Hi, several regional civil-protection and forestry services are putting out a tender for heavy-lift multirotors that carry cargo and rescue kit. The airframe builder wants us to supply the lift motor, a large brushless drone motor, one to each propeller. Plan on 1,000 a year. The tender scores mass and downtime, and the depots must be able to change the bearings themselves, with standard parts, without disturbing the winding.

It runs from 18 to 24 lithium cells (67 to 100 V, 89 V nominal) at 60 rpm/V, with about 3.1 kW of lasting input. It works at 18 kg of thrust, which takes 8.3 N m at 3,000 rpm on their propeller. Peaks are 411 N of thrust, 21.6 N m for 15 seconds, and 4,955 rpm. The same motor must serve for either direction. It flies in rain and dust, and the bearings should last 1,000 hours. Keep it under 1.9 kg, within 130 mm across (leads aside) and 80 mm from the arm to the very top. The propeller wants a 10 mm h6 pilot about 6 mm tall and M4 threads: four on a 20 mm circle, two on 24 and two on 29. The arm has a flat plate with four M5 screws from below on a 50 mm circle. The leads leave at one side and end in 6.5 mm bullet plugs. The controller is separate, needs no rotor sensor, and limits current to 180 A crest and bursts to 15 seconds.

This is upper-middle equipment: buyers pay for low mass and reliability, but not for show. We have CNC lathes and mills, grinding, presses, a winding and varnishing room, and a balancing bench. Outside we can get castings, forgings, stampings, sheet metal, plastic and rubber mouldings, gears, heat treatment, coatings and magnets.

The designer's answer:

**What the motor has to survive**

Three cases size it.
- Hover: 177 N and 8.3 N m at 3,000 rpm, for hours.
- Burst: 411 N and 21.6 N m for 15 s.
- Top speed: 4,955 rpm, which loads the magnets' seats.

Rain, dust and depot bearing changes shape the rest.

**1. Put the rotor outside and drive directly**

A motor with its rotor inside is the first alternative. At the 130 mm limit, with a 2 mm housing and a core 17.5 mm deep, its air gap lies at 45.5 mm radius. Mine lies at 50 mm in a motor only 110.4 mm across. Torque goes with radius squared, so the inner rotor gives 83 % for the same length, and its core ring has 32 % more area. It loses on mass. A small geared motor adds teeth and lubricant to maintain. So the bell (cap, ring, magnets and shaft) turns round a fixed stator, and the propeller bolts to the cap.

**2. Many poles, thin iron**

- 24 teeth and 28 magnets. With 14 magnets each pole's flux doubles, and the 2.2 mm ring wall would need 4.4 mm: about 195 g more.
- The price is frequency: 14 × 4,955 / 60 = 1,156 Hz. The core is therefore 125 sheets of 0.2 mm electrical steel, 25 mm long.
- The magnets are 2.5 mm thick and leave a 0.45 mm air gap.

**3. Reach 60 rpm/V with wire a hand can wind**

- 60 rpm/V means 0.159 V s/rad. Four coils of 15 turns in series give 2 × 60 × 0.933 × 1.14 T × 0.025 × 0.05 = 0.160. The 1.14 T is an estimate, so speed constant is measured on the first motors.
- Two such paths lie side by side in each phase, connected in delta. Star would want 8.7 turns, not a whole number, of 1.7 mm wire. Delta takes 1.3 mm.
- Lasting torque: √3 × 0.159/√2 × 45 A = 8.8 N m; I rate it at 8.6. At 127 A rms (180 A crest) the same sum gives 24.7 N m, and I expect saturation to leave 21.6.
- At the peak a wire carries 127/√3/2 = 36.7 A, or 27.6 A/mm². That heats it by about 5.6 K/s, so 15 s takes it from 100 to about 183 °C with no cooling. Class 200 enamel bears that, but not a longer burst. Nor does it bear a second one soon after, and a burnt winding can bring the aircraft down. So a temperature sensor, 2.4 mm thick, sits halfway up the slot at the lead exit, against a coil on either side. It lets the controller shorten any burst that starts above 100 °C: from 120 °C, to (183 − 120)/5.6 = 11 s. Refusing it outright would take away the thrust that steadies the aircraft in a gust.

**4. Air in below, out at the side, no hole on top**

An open top would cool well but let rain fall on the winding. The cap is closed. Twelve straight ribs under it work as a fan in either direction and throw air out through 24 slots in its rim. Air enters through the base's windows and 21 rim slots, and rises past the coils and through eight passages in the stator carrier. A lip under the cap overlaps the bearing tube by 1.5 mm, the shaft's bore is blind, and a cover closes the tube below.

The slots need no slotting cutter: pockets milled from inside break into turned grooves.

**5. One bearing takes the thrust, the other floats**

- Two sealed 6002 bearings (15 × 32 × 9 mm) stand in one tube. The lower outer ring is held between a shoulder and the screwed cover, so it takes thrust both ways. The upper floats on a wave spring that preloads both with 89 N.
- Hover puts 177 + 89 = 266 N on the lower bearing, an equivalent load of about 400 N. With a 5.6 kN rating, life is (5,600/400)³ = 2,744 million turns, or 15,000 hours.
- A retainer under the shaft clamps both inner rings through a spacer. Three M3 screws at 1.3 N m give 3 × 1.3/(0.2 × 0.003) = 6.5 kN, against 411 N of thrust. A snap ring would need axial play to go in.
- The shaft's flange sits under the cap, on six M3 screws. Motor torque passes from ring to cap to propeller and bypasses the shaft.

**6. Separate the stator carrier from the base**

In one piece, the base's rim would surround the splices and leave no room to solder. As two pieces, the winding is connected in the open and the base follows. Four M4 screws at 3 N m hold 4 × 3,750 N × 0.15 × 23.5 mm = 53 N m by friction, over twice the peak; a dowel sets the angle.

**7. Hold every wire away from the bell**

Eight combs carry the winding ends in three levels, one for each terminal. Crossovers are laced to the coils. Three 8 AWG silicone leads leave through a grommet. A cable tie round the splices makes a bundle over 24 mm wide, which cannot pass the 23 mm exit, so a pull stays off the winding. The sensor's 1.2 mm lead runs between two splices, under the tie, and out through the same grommet. No wire crosses to the bell.

**Making, at 1,000 a year**

- Base, carrier, cap and cover: 6061-T6, turned, milled and anodised. The fits need machining anyway, so a casting tool saves little.
- Shaft and retainer: stainless 420, turned and hardened; the shaft is ground. The spacer is turned from the same steel, so heat hardly changes the clamp.
- Ring: S235, turned from tube and painted. Magnet locator: 6061-T6, turned and notched.
- Sheets: progressive die, as there are 125,000 a year.
- Coils: wound by hand, since neighbouring coils leave no path for a needle.
- Combs: moulded PPS-GF40. Grommet: moulded silicone.
- Bought: magnets, bearings, spring, O-ring, screws, dowels, leads, splices, plugs, temperature sensor, sleeves, tie and lacing.

**Assembly and service**

1. Bond and coat the core, wind it, push the sensor up into its slot, and lace the crossovers.
2. Bond combs and core to the carrier; fit the key.
3. Lay and splice the ends, varnish, bake and test. Add grommet and plugs.
4. Bring up the base and screw it on.
5. Press in the lower bearing from below. Add spacer, spring, O-ring and upper bearing from above.
6. Press and bond ring to cap, bond magnets and locator, fit the shaft, and balance.
7. Lower the bell in a guided fixture, because the magnets pull hard. Fit retainer and cover.

For new bearings, remove cover and retainer and lift off the bell. Base and winding stay together.

**Check against the brief**

- Width: met. 110.4 mm, and 57.8 mm from the axis at the grommet's corners, against 65.
- Height: met, 72.2 mm against 80.
- Mass: estimated at 1.57 to 1.66 kg against 1.9; to be weighed. The thick wire costs mass.
- Propeller and arm faces: met, with a 10 h6 pilot 6.2 mm tall, M4 threads on 20, 24 and 29 mm, and four M5 on 50 mm. Four M4 screws on 20 mm hold only about 22 N m by friction at 3 N m each, so all eight must be used; they hold about 52 N m.
- 411 N of thrust: met for strength, but out of reach on 18 cells (see 4,955 rpm). The screwed joints in its path through the motor are clamped with 6.5 kN or more, and the lower bearing takes 411 + 89 = 500 N against a static rating of about 2.8 kN.
- 60 rpm/V and 21.6 N m: to be tested, the torque also for its full 15 s straight after a long hover in hot weather. That takes a winding no hotter than about 100 °C at the start, and hover's own temperature isn't known yet.
- Hover: 8.3 N m against 8.6 rated, a thin margin. Copper loss at 45 A is about 62 W cold; cooling and the 3.1 kW input are to be tested.
- 4,955 rpm: 89 V gives 5,340 unloaded; to be tested under load. Missed on 18 cells: even fully charged, at 75.6 V, they give only 4,540 unloaded, and 411 N takes about 3,000 × √(411/177) = 4,570. More rpm/V would break the 60 asked for and need over 180 A for the peak torque, so I ask the buyer: may the full peaks be kept for 24 cells?
- Bearing life: 15,000 hours by thrust alone, against 1,000; propeller imbalance and tilting loads are to be tested.
- Either direction, leads and plugs: met. Sensorless control: no rotor sensor is fitted, but starts and bursts on the buyer's controller are to be tested. The temperature sensor has a thin lead and a plug of its own. Still open are an input for it on the controller and the shorter bursts, which the buyer must confirm: without them nothing guards a winding that starts hot.
- Depot bearing change: met, with standard bearings and the winding left alone. But the motor must come off the arm first, and the depot needs a press, retaining compound for the lower bearing and a guided fixture for the bell. The downtime isn't known until a change has been timed, curing included.
- Rain and dust: to be tested. Bearings are sealed, but the winding relies on varnish.
- Cost: not costed. Hand winding is the slow step: the last three turns beside a finished coil must be threaded through the slot. Whether our winding room can do 1,000 a year must be worked out from the hours the first motors take.

design.py (build123d, millimetres) builds the pieces and their assembly, and ends with product, the parts list, where each made piece names the folder of its shop programs. Its other words: bodies: what moves as one, the first standing still; joins: how the copies of a body hold; joints: a tree, each at 0 in the pose drawn; flexible: thin and springy; cables: drawn only; order: each copy with the way it comes from, and how far; show: about six seconds of the product at work; stands: false if it is held, hung or bolted down; mounted: what a wall, door or bench holds; part_of: the larger machine; in_place: wound, tied or threaded where it sits; carries: the load of its use; yearly: how many are made in a year; spec: the ratings, loads, sizes and flows of such a product; drives: what moves each axis; tools: tool points with their payload; tolerances: datums, sizes and fits that matter, by piece. Part 1 of 2:

FILE: design.py
"""Heavy-lift drone outrunner: 24 slots, 28 poles, 60 rpm/V, 18 to 24 lithium cells."""

import math

from build123d import *


MOTOR_D = 110.4
HEIGHT = 66
BASE_TURN = 10.4
BELL_TURN = -7.4
LEAD_IN = 0.3
GLUE = 0.05  # bond line
M3, M4, M5 = 3, 4, 5
M3_CLEAR, M4_CLEAR = 3.4, 4.5
TAP_DRILL = {M3: 2.5, M4: 3.3, M5: 4.2}
DRILL_POINT = 140
PIN_D, PIN_L, SHORT_PIN_L = 3, 14, 8  # ISO 2338: stator key and carrier dowel; flange dowel
PIN_PLAY, PIN_PRESS, PIN_DRILL = 0.05, 0.02, 2.8
PIN_SLIP_D, PIN_CLEAR_D = 3.1, 3.2  # a dowel's free end in a reamed and in a drilled hole

# Base. Its origin is the middle of the mounting face.
PAD_D = 58
RIM_Z, RIM_TOP, RIM_EDGE = 4, 17.7, 0.4
RIM_BORE = 99
FLOOR_Z = 10
BASE_ROWS, BASE_ROW_Z, BASE_ROW_PITCH, BASE_ROW_W, BASE_GROOVE_D = 3, 6.8, 3.5, 1.8, 106
WINDOWS, WINDOW_MOUTH, WINDOW_OUT = 8, 29, 53.6  # each window but the one at the lead exit opens into the grooves as three slots
WINDOW_IN, SPOKE_W, WINDOW_R = 30, 4, 3.5
MOUNTS, MOUNT_PCD, MOUNT_TURN = 4, 50, 45  # airframe face, 4 x M5 on PCD 50
REGISTER_D, REGISTER_DEPTH = 36, 2
FOOT_SCREWS, FOOT_PCD = 4, 47
FOOT_CBORE_D, FOOT_CBORE_DEPTH = 7.5, 4.5
DOWEL_Z = 2

# Bottom cover. Its origin is the middle of its outer face. The lower bearing passes through its thread in the base.
COVER_D, COVER_PITCH, COVER_EDGE = 35, 1.5, 1  # M35 x 1.5
COVER_Z, COVER_THREAD_L, COVER_T = 0.5, 7, 1.2
COVER_NOSE_D, COVER_NOSE_BORE, COVER_STEP, COVER_BORE = 31, 29, 4.5, 22  # the nose bears on the outer ring alone
COVER_PIN_D, COVER_PIN_DEPTH, COVER_PCD = 3, 3, 27  # two holes for a face-pin driver

# Lead exit: a notch in the rim, at the back.
EXIT_TURN, EXIT_WALL, EXIT_MOUTH, LEAD_Z = 90, 50, 33, 12
EXIT_W, EXIT_Z, EXIT_BARB, EXIT_BARB_Z = 23, 8, 0.6, 16
LEADS, LEAD_D, LEAD_PITCH = 3, 6.3, 7.5  # 8 AWG silicone wire, 200 C
GROMMET_LIP, GROMMET_FLANGE, GROMMET_EDGE = 1.2, 1.2, 0.8
GROMMET_BORE = 5.7
SPLICE_D, SPLICE_BORE, SPLICE_L, SPLICE_Y = LEAD_D, 5.3, 7, 40.5
SHRINK_T, SHRINK_OVER = 0.5, 1
SLEEVE_D = SPLICE_D + GLUE + 2 * SHRINK_T
TIE_W, TIE_T, TIE_HEAD, TIE_HEAD_H, TIE_Y = 2.5, 1, 4.5, 3.3, 46.2
PLUG_D, PLUG_BORE, PLUG_L, PLUG_CUP_D, PLUG_CUP_L = 6.5, 4.5, 11, 7.8, 9  # 6.5 mm bullet plug
PLUG_SLEEVE_L, PLUG_Y, PLUG_PITCH = 16, 120, 11

SLOTS, STATOR_D, STATOR_BORE = 24, 100, 65
SHEET_T, SHEETS, STACK_Z = 0.2, 125, 23
STACK_L = SHEET_T * SHEETS
TOOTH_W, SLOT_ROOT, SHOE_ROOT, SHOE_TIP, SLOT_MOUTH = 5, 35.3, 48, 49.2, 3
SLOT_R = 0.3
SLOT_COAT = 0.12  # epoxy powder, put on the bonded stack as one

# Coil: two layers on each tooth, wound by hand. Beside a finished coil, the last three turns are threaded through the slot.
WIRE_D, WIRE_PITCH, INNER_TURNS, OUTER_TURNS = 1.3, 1.4, 9, 6
COIL_X, COIL_NEST, COIL_LIFT, COIL_CLIMB, COIL_TAIL = 36, 1.2, 0.3, 0.5, 2.5
COIL_Y = TOOTH_W / 2 + SLOT_COAT + WIRE_D / 2
COIL_LAST = COIL_X + (INNER_TURNS - 1) * WIRE_PITCH
WINDING = "AabBCcaABbcC"  # twice round; a small letter carries its current the other way round the tooth

# Wires under the stator. Ends run in combs on the carrier's legs, one level a terminal; crossovers are laced to the coils.
SLEEVING_D, LANE = 1.8, 1.9  # a wire in its sleeving, and the spacing of two
END_TRACK, END_Z, END_PITCH = 30.5, 11.9, 2.6  # inner lane and lowest level
END_LEVELS = [END_Z + k * END_PITCH for k in range(LEADS)]
CROSS_TRACK, CROSS_Z, CROSS_DIP_Z = 42.4, 16.1, 13.2  # inner lane, its level, and where a wire passes under the others
WIRE_BEND, WIRE_SWING = 4, 18  # a bend's radius, and the angle in which a wire joins its lane
COMB_T, COMB_GAP, COMB_TIP = 3, 0.2, 34
COMB_PEG_D, COMB_PEG_L, COMB_PEG_R, COMB_PEG_PLAY = 2, 1.5, 29.3, 0.1
LACE_W, LACE_T, LACED_TEETH = 1.2, 0.4, (3, 5, 8)  # teeth count from the lead exit, to both sides

# Temperature sensor: a thermistor in the slot at the lead exit, where the second layers leave room between two coils
SENSOR_D, SENSOR_L, SENSOR_R = 2.4, 8, 39.4
SENSOR_Z = STACK_Z + (STACK_L - SENSOR_L) / 2
SENSOR_LEAD_D, SENSOR_LEAD_Z, SENSOR_BORE = 1.2, 14.8, 1  # the bore is the grommet's
SENSOR_PLUG_W, SENSOR_PLUG_H, SENSOR_PLUG_L, SENSOR_PLUG_Y, SENSOR_PLUG_Z = 6, 4.5, 8, 105, 10.5

# Bearings, 6002-2RS C3. The lower one is clamped on both rings and takes the thrust either way. The upper one's outer
# ring floats on a wave spring, which preloads both with 89 N; 0.2 of error in spacer and seats changes that by 10 N.
BEARING_BORE, BEARING_D, BEARING_W = 15, 32, 9
INNER_RING_D, OUTER_LAND_D, SEAL_SET_BACK, BEARING_EDGE = 20.4, 27, 0.3, 0.3
LOWER_BEARING_Z, UPPER_BEARING_Z = 9, 41
SPRING_D, SPRING_BORE, SPRING_T, SPRING_WAVES = 31.7, 25, 0.4, 3
SPRING_L, SPRING_FREE, SPRING_BITE = 2, 3.8, 0.2  # fitted and free height; how far its crests stand in the ring
O_RING_CORD, O_GROOVE_D, O_GROOVE_W = 1, 33.6, 1.3  # keeps the floating ring from creeping
SPACER_D, SPACER_BORE = 18, 15.1
SPACER_L = UPPER_BEARING_Z - LOWER_BEARING_Z - BEARING_W
SPACER_COLLAR_T, SPACER_COLLAR_Z, SPACER_PLAY = 1, 4, 0.5  # from each end; the play is in the carrier's tube

# Stator carrier. Its origin is the middle of the foot, which stands on the base's floor.
FOOT_D, SPIGOT_L, SPIGOT_PLAY = 55, 1.7, 0.04
TUBE_D, TUBE_STEP_D = 37, 28
LOWER_SEAT_D = BEARING_D - 0.02  # the middle of 32 N6; with retaining compound
UPPER_SEAT_D = BEARING_D + 0.02  # the middle of 32 G6; greased
LEDGE_D, LEDGE_T = 68, 2
FINS, FIN_W, LEG_W, PASSAGE_OUT, PASSAGE_R = 8, 2, 8, 31, 3.5
FOOT_THREAD, FOOT_DRILL, DOWEL_DEPTH = 8, 10, 7
FIN_TURN = 180 / FINS
DOWEL_TURN = FIN_TURN + 360 / FINS
SEAT_D = STATOR_BORE - GLUE
LEDGE_Z = STACK_Z - FLOOR_Z
SEAT_TOP = LEDGE_Z + STACK_L
LOWER_STEP = LOWER_BEARING_Z + BEARING_W - FLOOR_Z
UPPER_STEP = UPPER_BEARING_Z - SPRING_L - FLOOR_Z
O_GROOVE_Z = UPPER_BEARING_Z + BEARING_W / 2 - FLOOR_Z
TUBE_TOP = UPPER_BEARING_Z + BEARING_W + 0.5 - FLOOR_Z
SPACER_COLLAR_D = TUBE_STEP_D - SPACER_PLAY

# Rotor ring, magnets and locator.
RING_Z, RING_L = 19.6, 32
RING_BORE = 106
POLES, MAGNET_W, MAGNET_T = 28, 9.5, 2.5
MAGNET_BACK = RING_BORE / 2 - GLUE
# A notch's width, depth and lead-in. In the cap's notch a magnet's free end leans 0.6 at most, and the locator's catches 0.75.
CAP_NOTCH, LOCATOR_NOTCH, NOTCH_ANGLE = (MAGNET_W + 0.1, 6, 0.3), (MAGNET_W + 0.3, 2, 0.6), 60
LOCATOR_BORE, LOCATOR_T = 102, 3
LOCATOR_L = LOCATOR_T + LOCATOR_NOTCH[1]

# Rotor cap. Its origin is the middle of the face that sits on the ring.
CAP_Z = RING_Z + RING_L
CAP_RIM, CAP_EDGE, CAP_RISE = 10, 0.6, 0.4
CAP_ROWS, CAP_ROW_Z, CAP_ROW_PITCH, CAP_ROW_W, CAP_GROOVE_D = 2, 2, 4, 2, 102.8
VENTS, VENT_MOUTH, VENT_OUT = 12, 17.6, 51.9  # each fan pocket opens into the grooves as two slots
VENT_IN, FAN_RIB_W, FAN_Z, VENT_R = 22.5, 2.5, 3, 3
POST_D = 100  # the ribs end in posts that carry the spigot
BOSS_D, BOSS_FILLET, BOSS_EDGE = 42, 1.8, 0.2
BOSS_TOP = HEIGHT - CAP_Z
PROP_PATTERNS = ((2, 29, 0), (2, 24, 90), (4, 20, 45))  # propeller face: count, circle, first angle
PROP_MOUTH_D = 5
CAP_BORE, CAP_BORE_EDGE = 12, 0.5
CAP_SPIGOT_D, CAP_INSIDE_D = RING_BORE + 0.08, 104  # pressed into the ring with retaining compound
CAP_BAND_L = CAP_Z - STACK_Z - STACK_L  # the pressed part of the spigot; below it the teeth lead it in
CAP_SPIGOT_L, CAP_TEETH_D = CAP_BAND_L + CAP_NOTCH[1], 2 * MAGNET_BACK
HUB_T, LIP_BORE, LIP_D, LIP_L = 9, 41, 44, 2.6
HUB_Z = BOSS_TOP - HUB_T
FAN_FLOOR = CAP_ROW_Z + CAP_ROW_PITCH + CAP_ROW_W
FLANGE_SCREWS, FLANGE_PCD, FLANGE_TURN = 6, 34, 30
FLANGE_THREAD, FLANGE_DRILL = 6.4, 7.3
FLANGE_DOWEL_TURN, FLANGE_DOWEL_DEPTH = 60, 5

# Shaft. Its origin is the middle of the flange's upper face.
SHAFT_Z = CAP_Z + HUB_Z
PILOT_D, PILOT_L, PILOT_EDGE = 10, 6.2, 0.5  # propeller pilot, 10 h6
SHAFT_BORE, SHAFT_BORE_EDGE = 6, 0.6
SHAFT_BORE_DEPTH, CENTRE_D = 46, 3
SHAFT_SEAT_D, SHAFT_SEAT_L = CAP_BORE - 0.01, HUB_T - CAP_BORE_EDGE  # slides into the cap, and turns until the dowel enters
FLANGE_D, FLANGE_T, COLLAR_D, COLLAR_FILLET = 40, 2.5, 19, 1.5
JOURNAL_D = BEARING_BORE - 0.015  # slides into the bearings, so that the bell comes off
RELIEF_W, RELIEF_DEPTH, RELIEF_R = 2, 0.4, 0.75  # grinding reliefs
RETAINER_D, RETAINER_T, RETAINER_NOSE, RETAINER_PLAY, CLAMP_GAP = 20, 2.5, 1, 0.15, 1
END_SCREWS, END_PCD, END_THREAD, END_DRILL = 3, 9, 6.8, 8.3
SHAFT_TOP = HUB_T + PILOT_L
COLLAR_Z = UPPER_BEARING_Z + BEARING_W - SHAFT_Z
SHAFT_END = LOWER_BEARING_Z + RETAINER_NOSE + CLAMP_GAP - SHAFT_Z

# Screws, by diameter, length, head diameter, head height and key
CAP_M3 = (M3, 8, 5.5, 3, 2.5)
LONG_M3 = (M3, 10, *CAP_M3[2:])
CAP_M4 = (M4, 12, 7, 4, 3)

STANDING = (Align.CENTER, Align.CENTER, Align.MIN)
HANGING = (Align.CENTER, Align.CENTER, Align.MAX)


def polar(r, angle):
    return r * math.cos(math.radians(angle)), r * math.sin(math.radians(angle))


def bolt_circle(count, pcd, first=0):
    return [polar(pcd / 2, first + k * 360 / count) for k in range(count)]


MOUNT_HOLES = bolt_circle(MOUNTS, MOUNT_PCD, MOUNT_TURN)
FOOT_HOLES = bolt_circle(FOOT_SCREWS, FOOT_PCD, FIN_TURN)
DOWEL_HOLE = polar(FOOT_PCD / 2, DOWEL_TURN)
KEY_HOLE = polar(STATOR_BORE / 2, FIN_TURN)
COMB_HOLES = bolt_circle(FINS, 2 * COMB_PEG_R, FIN_TURN)
COVER_HOLES = bolt_circle(2, COVER_PCD)
PROP_HOLES = [hole for pattern in PROP_PATTERNS for hole in bolt_circle(*pattern)]
FLANGE_HOLES = bolt_circle(FLANGE_SCREWS, FLANGE_PCD, FLANGE_TURN)
FLANGE_DOWEL_HOLE = polar(FLANGE_PCD / 2, FLANGE_DOWEL_TURN)
END_HOLES = bolt_circle(END_SCREWS, END_PCD)
LEAD_PLACES = [k - (LEADS - 1) / 2 for k in range(LEADS)]


def sector(r_in, r_out, count, rib, corner, mouth=None, wall=None, inset=0):
    """One of count openings between ribs, about +x: no wider than mouth, cut off square at wall, and smaller all round by inset."""
    half = 180 / count
    apex = (rib / 2 + inset) / math.sin(math.radians(half))
    x, y = polar(2 * r_out, half)
    with BuildSketch(mode=Mode.PRIVATE) as opening:
        Circle(r_out - inset)
        Circle(r_in + inset, mode=Mode.SUBTRACT)
        Polygon((apex, 0), (apex + x, -y), (apex + x, y), align=None, mode=Mode.INTERSECT)
        if mouth:
            Rectangle(2 * ((wall or 2 * r_out) - inset), mouth - 2 * inset, mode=Mode.INTERSECT)
        if corner > inset:
            fillet(opening.vertices(), corner - inset)
    return opening.sketch


def vent_window(inset=0):
    return sector(WINDOW_IN, WINDOW_OUT, WINDOWS, SPOKE_W, WINDOW_R, WINDOW_MOUTH, inset=inset)


def lead_window(inset=0):
    return sector(WINDOW_IN, WINDOW_OUT, WINDOWS, SPOKE_W, WINDOW_R, EXIT_MOUTH, EXIT_WALL, inset)


def fan_pocket(inset=0):
    return sector(VENT_IN, VENT_OUT, VENTS, FAN_RIB_W, VENT_R, VENT_MOUTH, inset=inset)


def air_passage(rib, inset=0):
    return sector(TUBE_D / 2, PASSAGE_OUT, FINS, rib, PASSAGE_R, inset=inset)


def drill_point(d):
    return d / 2 / math.tan(math.radians(DRILL_POINT / 2))


def blind_hole(d, depth, drill_d, drill_depth):
    """A tapped or reamed hole that runs up from z = 0, and the drilled hole beyond it."""
    with BuildPart(mode=Mode.PRIVATE) as hole:
        with BuildSketch(Plane.XZ):
            Polygon((0, 0), (d / 2, 0), (d / 2, depth), (drill_d / 2, depth), (drill_d / 2, drill_depth),
                    (0, drill_depth + drill_point(drill_d)), align=None)
        revolve(axis=Axis.Z)
    return hole.part


def drilled_hole(d, depth):
    """A blind hole that runs up from z = 0."""
    with BuildPart(mode=Mode.PRIVATE) as hole:
        with BuildSketch(Plane.XZ):
            Polygon((0, 0), (d / 2, 0), (d / 2, depth), (0, depth + drill_point(d)), align=None)
        revolve(axis=Axis.Z)
    return hole.part


def notch_ramp(lead):
    return lead / math.tan(math.radians(NOTCH_ANGLE / 2))


def magnet_notch(width, depth, lead):
    """A notch across the rim, about the origin; it runs up from its tapered mouth at z = 0."""
    side = [(width / 2 + lead, 0), (width / 2, notch_ramp(lead)), (width / 2, depth)]
    with BuildPart(mode=Mode.PRIVATE) as notch:
        with BuildSketch(Plane.YZ):
            Polygon(*side, *[(-y, z) for y, z in side[::-1]], align=None)
        extrude(amount=MAGNET_T, both=True)
    return notch.part


def exit_notch(edge=0):
    """The lead exit seen from outside, about the leads' middle: open at the top, between two barbs."""
    low, barb, top = (z - LEAD_Z for z in (EXIT_Z, EXIT_BARB_Z, RIM_TOP))
    side = [(EXIT_W / 2, low), (EXIT_W / 2, barb), (EXIT_W / 2 - EXIT_BARB, barb), (EXIT_W / 2 - EXIT_BARB, top)]
    with BuildSketch(mode=Mode.PRIVATE) as notch:
        Polygon(*side, *[(-x, z) for x, z in side[::-1]], align=None)
        if edge:
            chamfer(notch.vertices().group_by(Axis.Y)[0], edge)
    return notch.sketch


def circles(part, *places):
    """The round edges about the axis at the given (diameter, height)."""
    return [edge for edge in part.edges().filter_by(GeomType.CIRCLE) for d, z in places
            if abs(edge.radius - d / 2) < 1e-3 and (edge.arc_center - Vector(0, 0, z)).length < 1e-3]


def make_base():
    """Guard rim on eight spokes round the hub that bolts to the airframe."""
    with BuildPart() as base:
        with BuildSketch(Plane.XZ):
            Polygon((0, 0), (PAD_D / 2, 0), (RIM_BORE / 2, RIM_Z), (MOTOR_D / 2, RIM_Z), (MOTOR_D / 2, RIM_TOP),
                    (RIM_BORE / 2, RIM_TOP), (RIM_BORE / 2, FLOOR_Z), (0, FLOOR_Z), align=None)
            with Locations([(BASE_GROOVE_D / 2, BASE_ROW_Z + k * BASE_ROW_PITCH) for k in range(BASE_ROWS)]):
                Rectangle(MOTOR_D, BASE_ROW_W, align=Align.MIN, mode=Mode.SUBTRACT)
        revolve(axis=Axis.Z)
        with Locations((0, 0, FLOOR_Z)):
            CounterBoreHole(COVER_D / 2, REGISTER_D / 2, REGISTER_DEPTH)
        chamfer(circles(base, (MOTOR_D, RIM_Z)), RIM_EDGE)
        chamfer(circles(base, (MOTOR_D, RIM_TOP), (REGISTER_D, FLOOR_Z), (COVER_D, 0)), LEAD_IN)
        with BuildSketch():
            for k in range(WINDOWS):
                add(vent_window() if k else lead_window(), rotation=EXIT_TURN + k * 360 / WINDOWS)
        extrude(amount=RIM_TOP, mode=Mode.SUBTRACT)
        with BuildSketch(Plane.XZ.offset(-EXIT_WALL)):
            with Locations((0, LEAD_Z)):
                add(exit_notch())
        extrude(amount=EXIT_WALL - MOTOR_D / 2, mode=Mode.SUBTRACT)
        with Locations(MOUNT_HOLES):
            Hole(M5 / 2)
        with Locations((*DOWEL_HOLE, FLOOR_Z)):
            CounterBoreHole(PIN_DRILL / 2, (PIN_D - PIN_PRESS) / 2, FLOOR_Z - DOWEL_Z)
        with Locations([Location((x, y, 0), (180, 0, 0)) for x, y in FOOT_HOLES]):
            CounterBoreHole(M4_CLEAR / 2, FOOT_CBORE_D / 2, FOOT_CBORE_DEPTH)
    return base.part


def make_stator_carrier():
    """Bearing tube, cooling fins and the seat of the core, on eight legs that let the air in."""
    spigot, ledge = REGISTER_D - SPIGOT_PLAY, LEDGE_Z - LEDGE_T
    screw_hole = blind_hole(M4, FOOT_THREAD, TAP_DRILL[M4], FOOT_DRILL)
    dowel_hole = blind_hole(PIN_SLIP_D, DOWEL_DEPTH, PIN_DRILL, FOOT_DRILL)
    peg_hole = drilled_hole(COMB_PEG_D, COMB_PEG_L)
    with BuildPart() as carrier:
        with BuildSketch(Plane.XZ):
            Polygon((LOWER_SEAT_D / 2, -SPIGOT_L), (spigot / 2, -SPIGOT_L), (spigot / 2, 0), (FOOT_D / 2, 0), (FOOT_D / 2, ledge),
                    (LEDGE_D / 2, ledge), (LEDGE_D / 2, LEDGE_Z), (SEAT_D / 2, LEDGE_Z), (SEAT_D / 2, SEAT_TOP),
                    (TUBE_D / 2, SEAT_TOP), (TUBE_D / 2, TUBE_TOP), (UPPER_SEAT_D / 2, TUBE_TOP), (UPPER_SEAT_D / 2, UPPER_STEP),
                    (TUBE_STEP_D / 2, UPPER_STEP), (TUBE_STEP_D / 2, LOWER_STEP), (LOWER_SEAT_D / 2, LOWER_STEP), align=None)
            with Locations((0, O_GROOVE_Z)):
                Rectangle(O_GROOVE_D, O_GROOVE_W, mode=Mode.SUBTRACT)
        revolve(axis=Axis.Z)
        chamfer(circles(carrier, (LOWER_SEAT_D, -SPIGOT_L), (spigot, -SPIGOT_L), (SEAT_D, SEAT_TOP), (TUBE_D, TUBE_TOP),
                        (UPPER_SEAT_D, TUBE_TOP)), LEAD_IN)
        with BuildSketch():
            with PolarLocations(0, FINS):
                add(air_passage(LEG_W))
        extrude(amount=LEDGE_Z, mode=Mode.SUBTRACT)
        with BuildSketch(Plane.XY.offset(LEDGE_Z)):
            with PolarLocations(0, FINS):
                add(air_passage(FIN_W))
        extrude(amount=STACK_L, mode=Mode.SUBTRACT)
        with Locations((*KEY_HOLE, SEAT_TOP)):
            Cylinder((PIN_D + PIN_PLAY) / 2, PIN_L, align=HANGING, mode=Mode.SUBTRACT)
        with Locations(FOOT_HOLES):
            add(screw_hole, mode=Mode.SUBTRACT)
        with Locations(DOWEL_HOLE):
            add(dowel_hole, mode=Mode.SUBTRACT)
        with Locations([(x, y, ledge) for x, y in COMB_HOLES]):
            add(peg_hole, mode=Mode.SUBTRACT)
    return carrier.part


def slot_corners():
    """One winding slot about +x, from its root out past the shoes."""
    flank = Vector(0, -TOOTH_W / 2)
    root, shoe = [(flank + Vector(x, 0)).rotate(Axis.Z, 180 / SLOTS) for x in (SLOT_ROOT, SHOE_ROOT)]
    side = [(root.X, root.Y), (shoe.X, shoe.Y), (SHOE_TIP, SLOT_MOUTH / 2), (STATOR_D / 2 + 1, SLOT_MOUTH / 2)]
    return [(x, -y) for x, y in side] + side[::-1]


def make_lamination():
    """One sheet of the core: yoke, 24 teeth with shoes, and the key's notch under a tooth."""
    with BuildSketch() as slot:
        Polygon(*slot_corners(), align=None)
        fillet(slot.vertices(), SLOT_R)
    with BuildPart() as lamination:
        with BuildSketch():
            Circle(STATOR_D / 2)
            Circle(STATOR_BORE / 2, mode=Mode.SUBTRACT)
            with PolarLocations(0, SLOTS):
                add(slot.sketch, mode=Mode.SUBTRACT)
            with Locations(KEY_HOLE):
                Circle((PIN_D + PIN_PLAY) / 2, mode=Mode.SUBTRACT)
        extrude(amount=SHEET_T)
    return lamination.part


def coil_legs(hand=1):
    """The wire's straight runs beside a tooth that lies along x from z = 0 up: out in the first layer, back in the second.
    The wire starts on the side y = hand."""
    turns = [(COIL_X + k * WIRE_PITCH, 0) for k in range(INNER_TURNS)]
    turns += [(COIL_LAST - (k - 0.5) * WIRE_PITCH, 1) for k in range(OUTER_TURNS)]
    ends = []
    for x, layer in turns:
        y, low, high = hand * (COIL_Y + layer * COIL_NEST), -layer * (COIL_LIFT + COIL_CLIMB), STACK_L + layer * COIL_LIFT
        back = x - layer * WIRE_PITCH  # the first layer steps on below the tooth, the second above it
        ends += [[x, y, low], [x, y, high], [back, -y, high], [back, -y, low]]
    ends[4 * INNER_TURNS - 1][2] = ends[4 * INNER_TURNS][2] = -COIL_CLIMB
    ends[0][2] = ends[-1][2] = -COIL_TAIL
    return [(Vector(start), Vector(end)) for start, end in zip(ends[::2], ends[1::2])]


def make_coil():
    """15 turns of class 200 enamelled wire, wound tight on the tooth and varnished; both ends hang down."""
    legs = coil_legs()
    with BuildPart() as coil:
        with BuildLine() as wire:
            for (start, end), (following, _) in zip(legs, legs[1:]):
                Line(start, end)
                TangentArc(end, following, tangent=end - start)
            Line(*legs[-1])
        with BuildSketch(Plane(legs[0][0])):
            Circle(WIRE_D / 2)
        sweep(path=wire.wire())
    return coil.part


def make_reverse_coil():
    """The same, wound the other way round its tooth."""
    coil = make_coil()
    with BuildPart() as reverse:
        mirror(coil, about=Plane.XZ)
    return reverse.part


def make_wire_comb():
    """Holds the winding ends apart, and clear of legs, floor and mounting screws. Its peg stands on the origin."""
    back, root, tip = (r - COMB_PEG_R for r in (FOOT_D / 2 + GLUE, END_TRACK - SLEEVING_D / 2, COMB_TIP))
    top = STACK_Z - LEDGE_T
    with BuildPart() as comb:
        with BuildSketch(Plane.XZ):
            with Locations((back, 0)):
                Rectangle(tip - back, top - FLOOR_Z - COMB_GAP, align=(Align.MIN, Align.MAX))
            with Locations([(root, z - top) for z in END_LEVELS]):
                RectangleRounded(2 * (tip - root), SLEEVING_D, SLEEVING_D / 3, align=(Align.MIN, Align.CENTER), mode=Mode.SUBTRACT)
        extrude(amount=COMB_T / 2, both=True)
        Cylinder((COMB_PEG_D - COMB_PEG_PLAY) / 2, COMB_PEG_L - COMB_GAP, align=STANDING)
        chamfer(comb.edges().group_by(Axis.Z)[-1], LEAD_IN)
    return comb.part


def make_lacing():
    """A loop of tape through a coil's end turns, drawn tight round the crossovers under them. It shares the coil's origin."""
    near, far = COIL_X - WIRE_D / 2, COIL_LAST + (WIRE_PITCH / 2 + WIRE_D) / 2
    turn = math.hypot(COIL_Y, WIRE_PITCH / 2)
    top, low = WIRE_D / 2 - turn, CROSS_Z - SLEEVING_D / 2 - STACK_Z
    with BuildPart() as lacing:
        with BuildSketch(Plane.XZ) as loop:
            bundle = Polygon((near, top), (near, -turn - WIRE_D / 2), (CROSS_TRACK - SLEEVING_D / 2, low), (far, low), (far, top), align=None)
            offset(amount=LACE_T)
            add(bundle, mode=Mode.SUBTRACT)
        extrude(loop.sketch, amount=LACE_W / 2, both=True)
    return lacing.part


def make_rotor_cap():
    """Closed cap with the propeller boss on top; below it the fan, a drip lip, and teeth that space the magnets."""
    roof = CAP_RIM + CAP_RISE
    screw_hole = blind_hole(M3, FLANGE_THREAD, TAP_DRILL[M3], FLANGE_DRILL)
    dowel_hole = blind_hole(PIN_D - PIN_PRESS, FLANGE_DOWEL_DEPTH, PIN_DRILL, FLANGE_DRILL)
    notch = magnet_notch(*CAP_NOTCH)
    with BuildPart() as cap:
        with BuildSketch(Plane.XZ):
            Polygon((CAP_BORE / 2, HUB_Z), (LIP_BORE / 2, HUB_Z), (LIP_BORE / 2, -LIP_L), (LIP_D / 2, -LIP_L), (LIP_D / 2, FAN_Z),
                    (POST_D / 2, FAN_Z), (POST_D / 2, -LIP_L), (CAP_INSIDE_D / 2, -LIP_L),
                    (CAP_INSIDE_D / 2, -CAP_SPIGOT_L), (CAP_TEETH_D / 2, -CAP_SPIGOT_L), (CAP_TEETH_D / 2, -CAP_BAND_L),
                    (CAP_SPIGOT_D / 2, LEAD_IN - CAP_BAND_L), (CAP_SPIGOT_D / 2, 0),
                    (MOTOR_D / 2, 0), (MOTOR_D / 2, CAP_RIM - CAP_EDGE), (MOTOR_D / 2 - CAP_EDGE, CAP_RIM),
                    (BOSS_D / 2, roof), (BOSS_D / 2, BOSS_TOP), (CAP_BORE / 2, BOSS_TOP), align=None)
            with Locations([(CAP_GROOVE_D / 2, CAP_ROW_Z + k * CAP_ROW_PITCH) for k in range(CAP_ROWS)]):
                Rectangle(MOTOR_D, CAP_ROW_W, align=Align.MIN, mode=Mode.SUBTRACT)
        revolve(axis=Axis.Z)
        fillet(circles(cap, (BOSS_D, roof)), BOSS_FILLET)
        chamfer(circles(cap, (BOSS_D, BOSS_TOP)), BOSS_EDGE)
        chamfer(circles(cap, (CAP_BORE, BOSS_TOP), (CAP_BORE, HUB_Z)), CAP_BORE_EDGE)
        chamfer(circles(cap, (CAP_TEETH_D, -CAP_SPIGOT_L), (LIP_BORE, -LIP_L)), LEAD_IN)
        with BuildSketch(Plane.XY.offset(-LIP_L)):
            with PolarLocations(0, VENTS):
                add(fan_pocket())
        extrude(amount=FAN_FLOOR + LIP_L, mode=Mode.SUBTRACT)
        with Locations((0, 0, -CAP_SPIGOT_L)):
            with PolarLocations(MAGNET_BACK, POLES):
                add(notch, mode=Mode.SUBTRACT)
        with Locations([(x, y, BOSS_TOP) for x, y in PROP_HOLES]):
            CounterSinkHole(M4 / 2, PROP_MOUTH_D / 2, HUB_T, counter_sink_angle=90)
        with Locations([(x, y, HUB_Z) for x, y in FLANGE_HOLES]):
            add(screw_hole, mode=Mode.SUBTRACT)
        with Locations((*FLANGE_DOWEL_HOLE, HUB_Z)):
            add(dowel_hole, mode=Mode.SUBTRACT)
    return cap.part


def make_rotor_ring():
    """The magnets' back iron."""
    with BuildPart() as ring:
        Cylinder(MOTOR_D / 2, RING_L, align=STANDING)
        Hole(RING_BORE / 2)
        chamfer(circles(ring, (RING_BORE, 0), (RING_BORE, RING_L), (MOTOR_D, 0)), LEAD_IN)
    return ring.part


def make_magnet():
    """An arc with parallel sides; the middle of its back stands on the origin."""
    with BuildPart() as magnet:
        with BuildSketch():
            with Locations((-MAGNET_BACK, 0)):
                Circle(MAGNET_BACK)
                Circle(MAGNET_BACK - MAGNET_T, mode=Mode.SUBTRACT)
            Rectangle(4 * MAGNET_T, MAGNET_W, mode=Mode.INTERSECT)
        extrude(amount=STACK_L)
    return magnet.part


def make_magnet_locator():
    """A ring with tapered teeth that finds the magnets' lower ends and spaces them."""
    notch = magnet_notch(*LOCATOR_NOTCH)
    with BuildPart() as locator:
        Cylinder(MAGNET_BACK, LOCATOR_L, align=STANDING)
        Hole(LOCATOR_BORE / 2)
        chamfer(circles(locator, (2 * MAGNET_BACK, LOCATOR_L)), LEAD_IN)
        with Locations(Location((0, 0, LOCATOR_L), (180, 0, 0))):
            with PolarLocations(MAGNET_BACK, POLES):
                add(notch, mode=Mode.SUBTRACT)
    return locator.part


def make_shaft():
    """Hollow shaft: propeller pilot, seat for the cap, flange and journal. The bore is blind, so no rain gets past the bearings' seals."""
    steps = ((JOURNAL_D, SHAFT_END, COLLAR_Z), (COLLAR_D, COLLAR_Z, -FLANGE_T), (FLANGE_D, -FLANGE_T, 0),
             (SHAFT_SEAT_D, 0, SHAFT_SEAT_L), (PILOT_D, SHAFT_SEAT_L, SHAFT_TOP))
    screw_hole = blind_hole(M3, END_THREAD, TAP_DRILL[M3], END_DRILL)
    floor = SHAFT_TOP - SHAFT_BORE_DEPTH
    point = drill_point(SHAFT_BORE)
    with BuildPart() as shaft:
        with BuildSketch(Plane.XZ):
            for d, low, high in steps:
                with Locations((0, low)):
                    Rectangle(d / 2, high - low, align=Align.MIN)
            for shank, shoulder, side in ((JOURNAL_D, COLLAR_Z, -1), (SHAFT_SEAT_D, 0, 1)):  # each relief rounds into its shoulder
                with Locations((shank / 2 - RELIEF_DEPTH, shoulder + side * RELIEF_R / 2)):
                    Rectangle(RELIEF_R, RELIEF_R, align=(Align.MIN, Align.CENTER))
                with Locations((shank / 2 - RELIEF_DEPTH, shoulder + side * RELIEF_W / 2)):
                    RectangleRounded(4 * RELIEF_R, RELIEF_W, RELIEF_R, align=(Align.MIN, Align.CENTER), mode=Mode.SUBTRACT)
            Polygon((0, SHAFT_END), (CENTRE_D / 2, SHAFT_END), (0, SHAFT_END + CENTRE_D / 2), align=None, mode=Mode.SUBTRACT)
            Polygon((0, floor - point), (SHAFT_BORE / 2, floor), (SHAFT_BORE / 2, SHAFT_TOP), (0, SHAFT_TOP), align=None, mode=Mode.SUBTRACT)
        revolve(axis=Axis.Z)
        chamfer(circles(shaft, (PILOT_D, SHAFT_TOP), (JOURNAL_D, SHAFT_END)), PILOT_EDGE)
        chamfer(circles(shaft, (SHAFT_BORE, SHAFT_TOP)), SHAFT_BORE_EDGE)
        fillet(circles(shaft, (COLLAR_D, -FLANGE_T)), COLLAR_FILLET)
        chamfer(circles(shaft, (SHAFT_SEAT_D, SHAFT_SEAT_L), (FLANGE_D, 0), (FLANGE_D, -FLANGE_T)), LEAD_IN)
        with Locations(FLANGE_HOLES):
            Hole(M3_CLEAR / 2)
        with Locations(FLANGE_DOWEL_HOLE):
            Hole(PIN_CLEAR_D / 2)
        with Locations([(x, y, SHAFT_END) for x, y in END_HOLES]):
            add(screw_hole, mode=Mode.SUBTRACT)
    return shaft.part


def make_bearing_spacer():
    """Stands between the inner rings. It is of the shaft's steel, so heat leaves their clamp as it is.
    While the shaft is out, two collars keep it in line in the carrier's tube."""
    with BuildPart() as spacer:
        Cylinder(SPACER_D / 2, SPACER_L, align=STANDING)
        with Locations((0, 0, SPACER_COLLAR_Z), (0, 0, SPACER_L - SPACER_COLLAR_Z - SPACER_COLLAR_T)):
            Cylinder(SPACER_COLLAR_D / 2, SPACER_COLLAR_T, align=STANDING)
        Hole(SPACER_BORE / 2)
        chamfer(circles(spacer, (SPACER_BORE, 0), (SPACER_BORE, SPACER_L), (SPACER_COLLAR_D, SPACER_COLLAR_Z),
                        (SPACER_COLLAR_D, SPACER_L - SPACER_COLLAR_Z)), LEAD_IN)
    return spacer.part


def make_shaft_retainer():
    """Hardened end plate that carries the thrust. Its nose centres it in the bearing and stops short of the shaft, so the screws clamp the inner rings."""
    nose = BEARING_BORE - RETAINER_PLAY
    with BuildPart() as retainer:
        Cylinder(RETAINER_D / 2, RETAINER_T, align=HANGING)
        Cylinder(nose / 2, RETAINER_NOSE, align=STANDING)
        chamfer(circles(retainer, (nose, RETAINER_NOSE), (RETAINER_D, -RETAINER_T)), LEAD_IN)
        with Locations(END_HOLES):
            Hole(M3_CLEAR / 2)
    return retainer.part


def make_bottom_cover():
    """Screws into the base, shuts the bearing tube, and clamps the lower bearing's outer ring against its shoulder."""
    top = LOWER_BEARING_Z - COVER_Z
    pin_hole = drilled_hole(COVER_PIN_D, COVER_PIN_DEPTH)
    with BuildPart() as cover:
        with BuildSketch(Plane.XZ):
            Polygon((0, 0), (COVER_D / 2, 0), (COVER_D / 2, COVER_THREAD_L), (COVER_NOSE_D / 2, COVER_THREAD_L), (COVER_NOSE_D / 2, top),
                    (COVER_NOSE_BORE / 2, top), (COVER_NOSE_BORE / 2, COVER_STEP), (COVER_BORE / 2, COVER_STEP),
                    (COVER_BORE / 2, COVER_T), (0, COVER_T), align=None)
        revolve(axis=Axis.Z)
        chamfer(circles(cover, (COVER_D, 0), (COVER_D, COVER_THREAD_L)), COVER_EDGE)
        with Locations(COVER_HOLES):
            add(pin_hole, mode=Mode.SUBTRACT)
    return cover.part


def make_grommet():
    """Grips the three leads and the sensor's, and snaps down into the base's notch. The leads run along y; the wall's inner face is at y = 0."""
    wall = MOTOR_D / 2 - EXIT_WALL
    with BuildPart() as grommet:
        with BuildSketch(Plane.XZ.offset(GROMMET_FLANGE)):
            with Locations((0, RIM_TOP - LEAD_Z)):
                RectangleRounded(EXIT_W + 2 * GROMMET_LIP, RIM_TOP - EXIT_Z + GROMMET_LIP, GROMMET_LIP, align=(Align.CENTER, Align.MAX))
        extrude(amount=-wall - 2 * GROMMET_FLANGE)
        with BuildSketch():
            with Locations((0, -EXIT_WALL)):
                Circle(MOTOR_D / 2)
            Rectangle(MOTOR_D, MOTOR_D, align=(Align.CENTER, Align.MIN), mode=Mode.INTERSECT)
        extrude(amount=RIM_TOP, both=True, mode=Mode.SUBTRACT)
        with BuildSketch(Plane.XZ):
            add(exit_notch(GROMMET_EDGE))
        extrude(amount=-wall - GROMMET_FLANGE)
        with BuildSketch(Plane.XZ):
            with GridLocations(LEAD_PITCH, 0, LEADS, 1):
                Circle(GROMMET_BORE / 2)
            with Locations((-LEAD_PITCH / 2, SENSOR_LEAD_Z - LEAD_Z)):
                Circle(SENSOR_BORE / 2)
        extrude(amount=2 * wall, both=True, mode=Mode.SUBTRACT)
    return grommet.part


def tube(d, bore, length):
    with BuildPart() as piece:
        Cylinder(d / 2, length, align=STANDING)
        Hole(bore / 2)
    return piece.part


def make_splice():
    return tube(SPLICE_D, SPLICE_BORE, SPLICE_L)


def make_splice_sleeve():
    return tube(SLEEVE_D, SPLICE_D + GLUE, SPLICE_L + 2 * SHRINK_OVER)


def make_cable_tie():
    """Drawn tight round the three splices. It can't pass the lead exit, and so takes a pull on the leads off the winding."""
    bundle = (LEADS - 1) * LEAD_PITCH + SLEEVE_D
    with BuildPart() as tie:
        with BuildSketch(Plane.XZ):
            SlotOverall(bundle + 2 * TIE_T, SLEEVE_D + 2 * TIE_T)
            SlotOverall(bundle, SLEEVE_D, mode=Mode.SUBTRACT)
        extrude(amount=TIE_W / 2, both=True)
        with Locations((0, 0, -SLEEVE_D / 2)):
            Box(TIE_HEAD, TIE_HEAD, TIE_HEAD_H, align=HANGING)
    return tie.part


def make_bullet_plug():
    """Solder cup below, slit contact above."""
    with BuildPart() as plug:
        Cylinder(PLUG_CUP_D / 2, PLUG_CUP_L, align=STANDING)
        Cylinder(PLUG_D / 2, PLUG_CUP_L + PLUG_L, align=STANDING)
        fillet(circles(plug, (PLUG_D, PLUG_CUP_L + PLUG_L)), 1)
        Cylinder(LEAD_D / 2, PLUG_CUP_L - 2, align=STANDING, mode=Mode.SUBTRACT)
        with Locations((0, 0, PLUG_CUP_L + PLUG_L)):
            Hole(PLUG_BORE / 2, PLUG_L - 2)
            with PolarLocations(0, 2, angular_range=180):
                Box(PLUG_D, 0.5, PLUG_L - 3, align=HANGING, mode=Mode.SUBTRACT)
    return plug.part


def make_plug_sleeve():
    """Shrunk over the solder cup, and down on to the lead."""
    neck, cup = PLUG_CUP_L - PLUG_SLEEVE_L, (PLUG_CUP_D + GLUE) / 2
    inside = [(LEAD_D / 2, neck), (LEAD_D / 2, -2), (cup, 0), (cup, PLUG_CUP_L)]
    with BuildPart() as sleeve:
        with BuildSketch(Plane.XZ):
            Polygon(*[(r + SHRINK_T, z) for r, z in inside], *inside[::-1], align=None)
        revolve(axis=Axis.Z)
    return sleeve.part


def make_winding_sensor():
    with BuildPart() as sensor:
        Cylinder(SENSOR_D / 2, SENSOR_L, align=STANDING)
    return sensor.part


def make_sensor_plug():
    """The lead enters from below."""
    with BuildPart() as plug:
        Box(SENSOR_PLUG_W, SENSOR_PLUG_H, SENSOR_PLUG_L, align=STANDING)
        Cylinder(SENSOR_LEAD_D / 2, SENSOR_PLUG_L / 2, align=STANDING, mode=Mode.SUBTRACT)
    return plug.part


def make_bearing_inner_ring():
    with BuildPart() as ring:
        add(tube(INNER_RING_D, BEARING_BORE, BEARING_W))
        chamfer(circles(ring, (BEARING_BORE, 0), (BEARING_BORE, BEARING_W)), BEARING_EDGE)
    return ring.part


def make_bearing_outer_ring():
    """With its balls and seals."""
    with BuildPart() as ring:
        Cylinder(BEARING_D / 2, BEARING_W, align=STANDING)
        chamfer(ring.edges().filter_by(GeomType.CIRCLE), BEARING_EDGE)
        Hole(INNER_RING_D / 2 + 0.1)
        with Locations((0, 0, 0), (0, 0, BEARING_W - SEAL_SET_BACK)):
            Cylinder(OUTER_LAND_D / 2, SEAL_SET_BACK, align=STANDING, mode=Mode.SUBTRACT)
    return ring.part


def make_wave_spring():
    """Three waves of flat wire."""
    rise = SPRING_L + SPRING_BITE - SPRING_T
    rims = [Edge.make_spline([Vector(*polar(d / 2, a), rise * math.sin(math.radians(SPRING_WAVES * a / 2)) ** 2) for a in range(0, 360, 10)], periodic=True)
            for d in (SPRING_BORE, SPRING_D)]
    with BuildPart() as spring:
        extrude(Face.make_surface_from_curves(*rims), amount=SPRING_T, dir=(0, 0, 1))
    return spring.part


def make_o_ring():
    with BuildPart() as ring:
        Torus((BEARING_D + O_RING_CORD) / 2, O_RING_CORD / 2)
    return ring.part


def make_pin(length):
    with BuildPart() as pin:
        Cylinder(PIN_D / 2, length, align=STANDING)
        chamfer(pin.edges().filter_by(GeomType.CIRCLE), LEAD_IN)
    return pin.part


def make_screw(d, length, head_d, head_h, key):
    with BuildPart() as screw:
        Cylinder(head_d / 2, head_h, align=STANDING)
        fillet(circles(screw, (head_d, head_h)), 0.1 * d)
        Cylinder(d / 2, length, align=HANGING)
        chamfer(circles(screw, (d, -length)), 0.12 * d)
        with BuildSketch(Plane.XY.offset(head_h)):
            RegularPolygon(key / 2, 6, major_radius=False)
        extrude(amount=-0.55 * head_h, mode=Mode.SUBTRACT)
    return screw.part


STATOR = Rot(0, 0, BASE_TURN)
BELL = Rot(0, 0, BELL_TURN)
HEAD_DOWN = Rot(180, 0, 0)
ALONG_LEAD = Rot(-90, 0, 0)
PLUG_Z = (PLUG_CUP_D + GLUE) / 2 + SHRINK_T


SIDES = (1, -1)  # left and right of the lead exit; each half of the winding mirrors the other


def tooth_turn(tooth):
    """Teeth count from the lead exit."""
    return (tooth + 0.5) * 360 / SLOTS


def tooth_hand(tooth):
    """On the left half: 1 for a coil, -1 for a reverse coil."""
    return 1 if WINDING[tooth].islower() else -1


def tooth_place(side, tooth):
    return STATOR * Rot(0, 0, EXIT_TURN + side * tooth_turn(tooth)) * Pos(0, 0, STACK_Z)


PATHS = [[k for k, mark in enumerate(WINDING) if mark.upper() == letter] for letter in "ABC"]  # each phase's teeth on one half, as they are wound
COIL_TEETH = {hand: [(side, k) for side in SIDES for k in range(SLOTS // 2) if side * tooth_hand(k) == hand] for hand in (1, -1)}
LACINGS = [(side, k) for side in SIDES for k in LACED_TEETH]


def magnet_place(pole):
    return BELL * Rot(0, 0, pole * 360 / POLES) * Pos(MAGNET_BACK, 0, STACK_Z)

if __name__ == "__main__":
    lamination, magnet, pin = make_lamination(), make_magnet(), make_pin(PIN_L)
    coil, reverse_coil, comb, lacing = make_coil(), make_reverse_coil(), make_wire_comb(), make_lacing()
    inner_ring, outer_ring = make_bearing_inner_ring(), make_bearing_outer_ring()
    cap_m3, long_m3, cap_m4 = make_screw(*CAP_M3), make_screw(*LONG_M3), make_screw(*CAP_M4)
    splice, splice_sleeve, plug, plug_sleeve = make_splice(), make_splice_sleeve(), make_bullet_plug(), make_plug_sleeve()
    assembly = Compound(children=[
        STATOR * make_base(),  # Base-1
        STATOR * Pos(0, 0, FLOOR_Z) * make_stator_carrier(),  # Stator carrier-1
        STATOR * Pos(*DOWEL_HOLE, DOWEL_Z) * pin,  # Carrier dowel-1
        *[STATOR * Pos(x, y, FOOT_CBORE_DEPTH) * HEAD_DOWN * cap_m4 for x, y in FOOT_HOLES],  # Carrier screw with thread lock
        *[STATOR * Pos(0, 0, STACK_Z + k * SHEET_T) * lamination for k in range(SHEETS)],  # Stator lamination
        STATOR * Pos(*KEY_HOLE, STACK_Z + STACK_L - PIN_L) * pin,  # Stator key-1
        *[tooth_place(*tooth) * coil for tooth in COIL_TEETH[1]],  # Stator coil
        *[tooth_place(*tooth) * reverse_coil for tooth in COIL_TEETH[-1]],  # Reverse stator coil
        *[tooth_place(*tooth) * lacing for tooth in LACINGS],  # Lacing
        *[STATOR * Rot(0, 0, FIN_TURN + k * 360 / FINS) * Pos(COMB_PEG_R, 0, STACK_Z - LEDGE_T) * comb for k in range(FINS)],  # Wire comb
        *[Pos(0, 0, z) * outer_ring for z in (LOWER_BEARING_Z, UPPER_BEARING_Z)],  # Bearing outer ring
        *[Pos(0, 0, z) * inner_ring for z in (LOWER_BEARING_Z, UPPER_BEARING_Z)],  # Bearing inner ring
        Pos(0, 0, FLOOR_Z + UPPER_STEP) * make_wave_spring(),  # Wave spring-1
        Pos(0, 0, FLOOR_Z + O_GROOVE_Z) * make_o_ring(),  # Bearing O-ring-1
        Pos(0, 0, UPPER_BEARING_Z - SPACER_L) * make_bearing_spacer(),  # Bearing spacer-1
        BELL * Pos(0, 0, CAP_Z) * make_rotor_cap(),  # Rotor cap-1
        BELL * Pos(0, 0, RING_Z) * make_rotor_ring(),  # Rotor ring-1
        *[magnet_place(k) * magnet for k in range(0, POLES, 2)],  # North magnet
        *[magnet_place(k) * magnet for k in range(1, POLES, 2)],  # South magnet
        BELL * Pos(0, 0, STACK_Z - LOCATOR_T) * make_magnet_locator(),  # Magnet locator-1
        BELL * Pos(0, 0, SHAFT_Z) * make_shaft(),  # Shaft-1
        BELL * Pos(*FLANGE_DOWEL_HOLE, SHAFT_Z + FLANGE_DOWEL_DEPTH - SHORT_PIN_L) * make_pin(SHORT_PIN_L),  # Flange dowel-1
        *[BELL * Pos(x, y, SHAFT_Z - FLANGE_T) * HEAD_DOWN * cap_m3 for x, y in FLANGE_HOLES],  # Flange screw with thread lock
        BELL * Pos(0, 0, LOWER_BEARING_Z) * make_shaft_retainer(),  # Shaft retainer-1
        *[BELL * Pos(x, y, LOWER_BEARING_Z - RETAINER_T) * HEAD_DOWN * long_m3 for x, y in END_HOLES],  # Retainer screw with thread lock
        STATOR * Pos(0, 0, COVER_Z) * make_bottom_cover(),  # Bottom cover-1
        STATOR * Pos(0, EXIT_WALL, LEAD_Z) * make_grommet(),  # Grommet-1
        *[STATOR * Pos(k * LEAD_PITCH, SPLICE_Y, LEAD_Z) * ALONG_LEAD * splice for k in LEAD_PLACES],  # Phase splice
        *[STATOR * Pos(k * LEAD_PITCH, SPLICE_Y - SHRINK_OVER, LEAD_Z) * ALONG_LEAD * splice_sleeve for k in LEAD_PLACES],  # Splice sleeve
        STATOR * Pos(0, TIE_Y, LEAD_Z) * make_cable_tie(),  # Cable tie-1
        *[STATOR * Pos(k * PLUG_PITCH, PLUG_Y, PLUG_Z) * ALONG_LEAD * plug for k in LEAD_PLACES],  # Bullet plug
        *[STATOR * Pos(k * PLUG_PITCH, PLUG_Y, PLUG_Z) * ALONG_LEAD * plug_sleeve for k in LEAD_PLACES],  # Plug sleeve
        STATOR * Pos(0, SENSOR_R, SENSOR_Z) * make_winding_sensor(),  # Winding sensor-1
        STATOR * Pos(-PLUG_PITCH / 2, SENSOR_PLUG_Y, SENSOR_PLUG_Z) * ALONG_LEAD * make_sensor_plug(),  # Sensor plug-1
    ])


def copies(name, count):
    return [f"{name}-{k + 1}" for k in range(count)]


def on_stator(point, way):
    """A cable's point and heading, given in the stator's own frame."""
    point, way = Vector(point).rotate(Axis.Z, BASE_TURN), Vector(way).normalized().rotate(Axis.Z, BASE_TURN)
    return ["stator", [round(v, 2) for v in point], [round(v, 3) for v in way]]


def on_half(side, r, angle, z, outward=0, onward=0, up=0):
    """The same, at an angle from the lead exit on one side of it; onward is away from the exit."""
    x, y = polar(1, EXIT_TURN + side * angle)
    return on_stator((r * x, r * y, z), (outward * x - side * onward * y, outward * y + side * onward * x, up))


def track(side, r, first, last, z):
    steps = max(math.ceil(abs(last - first) / 25), 1)
    return [on_half(side, r, first + (last - first) * k / steps, z, onward=math.copysign(1, last - first)) for k in range(steps + 1)]


def coil_end(tooth, end):
    """Radius, angle from the lead exit, and height of a coil's START or FINISH."""
    tip = coil_legs(tooth_hand(tooth))[end][end]
    return math.hypot(tip.X, tip.Y), tooth_turn(tooth) + math.degrees(math.atan2(tip.Y, tip.X)), STACK_Z + tip.Z


def sleeved(through):
    return {"d": SLEEVING_D, "finish": "black rubber", "through": through}


def link(side, tooth):
    """From a coil's finish to its neighbour's start, past the other end that hangs between them."""
    (r0, a0, z), (r1, a1, _) = coil_end(tooth, FINISH), coil_end(tooth + 1, START)
    r, share = (r0 - WIRE_D / 2, 0.6) if tooth_hand(tooth) > 0 else (r1, 0.3)
    middle = on_half(side, r, a0 + share * (a1 - a0), z - WIRE_BEND, -1, 2)
    return {"d": WIRE_D, "finish": "copper", "through": [on_half(side, r0, a0, z, up=-1), middle, on_half(side, r1, a1, z, up=1)]}


def crossover(side, tooth, following, lane):
    """From a coil's finish along its lane under the end turns, and beneath the other lanes to the start of a far coil."""
    (r0, a0, z), (r1, a1, _) = coil_end(tooth, FINISH), coil_end(following, START)
    r = CROSS_TRACK + lane * LANE
    leaves = on_half(side, (r0 + r + WIRE_D) / 2, a0 + WIRE_SWING / 4, CROSS_Z, (r - r0) / 2, WIRE_BEND)
    dips = on_half(side, r - 1, a1 - WIRE_SWING / 2, CROSS_DIP_Z + 0.5, -1, 2, -0.5)
    arrives = on_half(side, r1 + WIRE_BEND / 2, a1, CROSS_DIP_Z + 0.5, -2, 0.5, 1)
    return sleeved([on_half(side, r0, a0, z, up=-1), leaves, *track(side, r, a0 + WIRE_SWING, a1 - WIRE_SWING - 3, CROSS_Z),
                    dips, arrives, on_half(side, r1, a1, z, up=1)])


def winding_end(side, tooth, end, terminal):
    """From a path's first or last coil through the combs to the splice of terminal -1, 0 or 1.
    Where two share a level, the outer one dips and enters the splice under the inner one."""
    r0, a0, z = coil_end(tooth, end)
    level, lane = END_LEVELS[terminal], int(end == START or terminal == 0)
    r, x = END_TRACK + lane * LANE, -terminal * LEAD_PITCH - side * LANE / 2
    z_in = LEAD_Z + (LANE if tooth == 0 or lane == 0 else -LANE) / 2
    through = [on_half(side, r0, a0, z, up=-1)]
    if end == FINISH and tooth_hand(tooth) > 0:  # it passes under a link
        through.append(on_half(side, r0 - WIRE_BEND / 3, a0 - WIRE_SWING / 6, END_LEVELS[1], -1, -2, -0.5))
    elif end == FINISH:
        through.append(on_half(side, r0 - WIRE_BEND, a0 - WIRE_SWING / 4, max(level, END_LEVELS[1]), -1, -1, -0.5 * (terminal == 0)))
    if tooth:
        x_out = x - side * lane * abs(terminal) * LANE
        turn_out = math.degrees(math.asin((WIRE_BEND - side * x_out) / r))
        joins = a0 - WIRE_SWING
        through += track(side, r, joins, turn_out, level) if joins > turn_out else [on_half(side, r, turn_out, level, onward=-1)]
        drop = z_in - level
        through.append(on_stator((x_out, polar(r, turn_out)[0] + WIRE_BEND, level + lane * drop / 6), (0, WIRE_BEND, lane * drop / 2)))
        through.append(on_stator(((x + x_out) / 2, SPLICE_Y - 2, level + (0.8 if lane else 0.6) * drop), (x - x_out, WIRE_BEND, drop * 2 / 3)))
    return sleeved(through + [on_stator((x, y, z_in), (0, 1, 0)) for y in (SPLICE_Y + 1.5, SPLICE_Y + SPLICE_L / 2)])


def winding_wires():
    """Six paths of four coils, each one length of wire that enters every coil at its start. The left half holds phases A, B and C,
    the right half C, B and A, connected the other way. So each phase has two paths side by side, in a delta between the splices."""
    wires = []
    for side in SIDES:
        for phase, (first, second, third, last) in enumerate(PATHS):
            terminals = [side * ((k + 1) % LEADS - 1) for k in (phase, phase + 1)]
            wires += [winding_end(side, first, START, terminals[0]), link(side, first), crossover(side, second, third, LEADS - 1 - phase),
                      link(side, third), winding_end(side, last, FINISH, terminals[1])]
    return wires


def phase_lead(place):
    """From its splice through the grommet to its plug."""
    out = (0, 1, 0)
    return {"d": LEAD_D, "finish": "black rubber", "through": [
        on_stator((place * LEAD_PITCH, SPLICE_Y + SPLICE_L, LEAD_Z), out),
        on_stator((place * LEAD_PITCH, MOTOR_D / 2 + LEAD_D, LEAD_Z), out),
        on_stator((place * PLUG_PITCH, PLUG_Y - PLUG_SLEEVE_L, PLUG_Z), out),
        on_stator((place * PLUG_PITCH, PLUG_Y + PLUG_CUP_L - 2, PLUG_Z), out)]}


def sensor_lead():
    """Down its slot, between two splices under the cable tie, and through the grommet to its plug."""
    down, out, x = (0, 0, -1), (0, 1, 0), -LEAD_PITCH / 2
    return {"d": SENSOR_LEAD_D, "finish": "black rubber", "through": [
        on_stator((0, SENSOR_R, SENSOR_Z), down),
        on_stator((0, SENSOR_R, STACK_Z - 3), down),
        on_stator((x + 1.75, SPLICE_Y + 1, SENSOR_LEAD_Z + 1.8), (-1, 1.2, -0.7)),
        on_stator((x, SPLICE_Y + 3.5, SENSOR_LEAD_Z), out),
        on_stator((x, MOTOR_D / 2 + LEAD_D, SENSOR_LEAD_Z), out),
        on_stator((-PLUG_PITCH / 2, SENSOR_PLUG_Y - 4, SENSOR_PLUG_Z), out),
        on_stator((-PLUG_PITCH / 2, SENSOR_PLUG_Y + SENSOR_PLUG_L / 2, SENSOR_PLUG_Z), out)]}


UP, DOWN = [0, 0, 1], [0, 0, -1]
START, FINISH = 0, -1
OUTWARD = list(Vector(0, 1, 0).rotate(Axis.Z, BASE_TURN))
SHEET_COPIES = copies("Stator lamination", SHEETS)
COIL_ON = {tooth: copy for hand, name in ((1, "Stator coil"), (-1, "Reverse stator coil"))
           for tooth, copy in zip(COIL_TEETH[hand], copies(name, SLOTS // 2))}
COMB_COPIES = copies("Wire comb", FINS)
LACING_COPIES = copies("Lacing", len(LACINGS))
MAGNET_COPIES = copies("North magnet", POLES // 2) + copies("South magnet", POLES // 2)
FOOT_SCREW_COPIES = copies("Carrier screw with thread lock", FOOT_SCREWS)
FLANGE_SCREW_COPIES = copies("Flange screw with thread lock", FLANGE_SCREWS)
END_SCREW_COPIES = copies("Retainer screw with thread lock", END_SCREWS)
MAGNET_NAME = f"NdFeB arc magnet N48SH, nickel plated, {STACK_L:g} x {MAGNET_W} (+0/-0.05) x {MAGNET_T}"
SLEEVE_NAME = "FKM heat-shrink sleeve 9.5/4.8, 200 C"
COVER_THREAD = {"d": COVER_D, "pitch": COVER_PITCH, "from": [0, 0, 0]}

product = {
    "name": "Heavy-lift brushless outrunner drone motor, 24N28P, 60 rpm/V",
    "yearly": 1000,
    "pieces": {
        "Base": {"folder": "base", "material": "aluminium 6061-T6", "finish": "anodised aluminium",
                 "threads": [{**COVER_THREAD, "male": False, "to": [0, 0, FLOOR_Z - REGISTER_DEPTH]}]},
        "Stator carrier": {"folder": "stator_carrier", "material": "aluminium 6061-T6", "finish": "anodised aluminium"},
        # The green coat lies on the stack's slots and ends, not between the sheets
        "Stator lamination": {"folder": "stator_lamination", "material": "electrical steel M270-35A", "finish": "#3f7a52 paint"},
        # Enamelled wire. The four coils of a path are wound on their teeth from one length; each counts as a piece of its own
        "Stator coil": {"folder": "stator_coil", "material": "copper", "finish": "copper", "flexible": True},
        "Reverse stator coil": {"folder": "reverse_stator_coil", "material": "copper", "finish": "copper", "flexible": True},
        "Wire comb": {"folder": "wire_comb", "material": "PPS-GF40", "finish": "black plastic"},
        "Rotor cap": {"folder": "rotor_cap", "material": "aluminium 6061-T6", "finish": "anodised aluminium"},
        "Rotor ring": {"folder": "rotor_ring", "material": "mild steel S235", "finish": "black paint"},
        "Magnet locator": {"folder": "magnet_locator", "material": "aluminium 6061-T6", "finish": "aluminium"},
        "Shaft": {"folder": "shaft", "material": "stainless steel 420", "finish": "stainless steel"},
        "Bearing spacer": {"folder": "bearing_spacer", "material": "stainless steel 420", "finish": "stainless steel"},
        "Shaft retainer": {"folder": "shaft_retainer", "material": "stainless steel 420", "finish": "stainless steel"},
        "Bottom cover": {"folder": "bottom_cover", "material": "aluminium 6061-T6", "finish": "anodised aluminium",
                         "threads": [{**COVER_THREAD, "male": True, "to": [0, 0, COVER_THREAD_L]}]},
        "Grommet": {"folder": "grommet", "material": "silicone", "finish": "black rubber"},
        "North magnet": {"bought": MAGNET_NAME + ", north inward", "material": "NdFeB", "finish": "nickel", "grams": 4.5},
        "South magnet": {"bought": MAGNET_NAME + ", south inward", "material": "NdFeB", "finish": "nickel", "grams": 4.5},
        "Bearing outer ring": {"bought": "BEARING 6002", "grams": 21},
        "Bearing inner ring": {"bought": "BEARING 6002", "grams": 9},
        "Wave spring": {"bought": f"bearing preload wave spring for a bore of {BEARING_D}, free height {SPRING_FREE}, 89 N at {SPRING_L}",
                        "material": "stainless spring steel 301", "finish": "stainless steel", "flexible": True, "grams": 1},
        "Bearing O-ring": {"bought": f"ORING {BEARING_D}x{O_RING_CORD}", "material": "rubber FKM", "finish": "black rubber"},
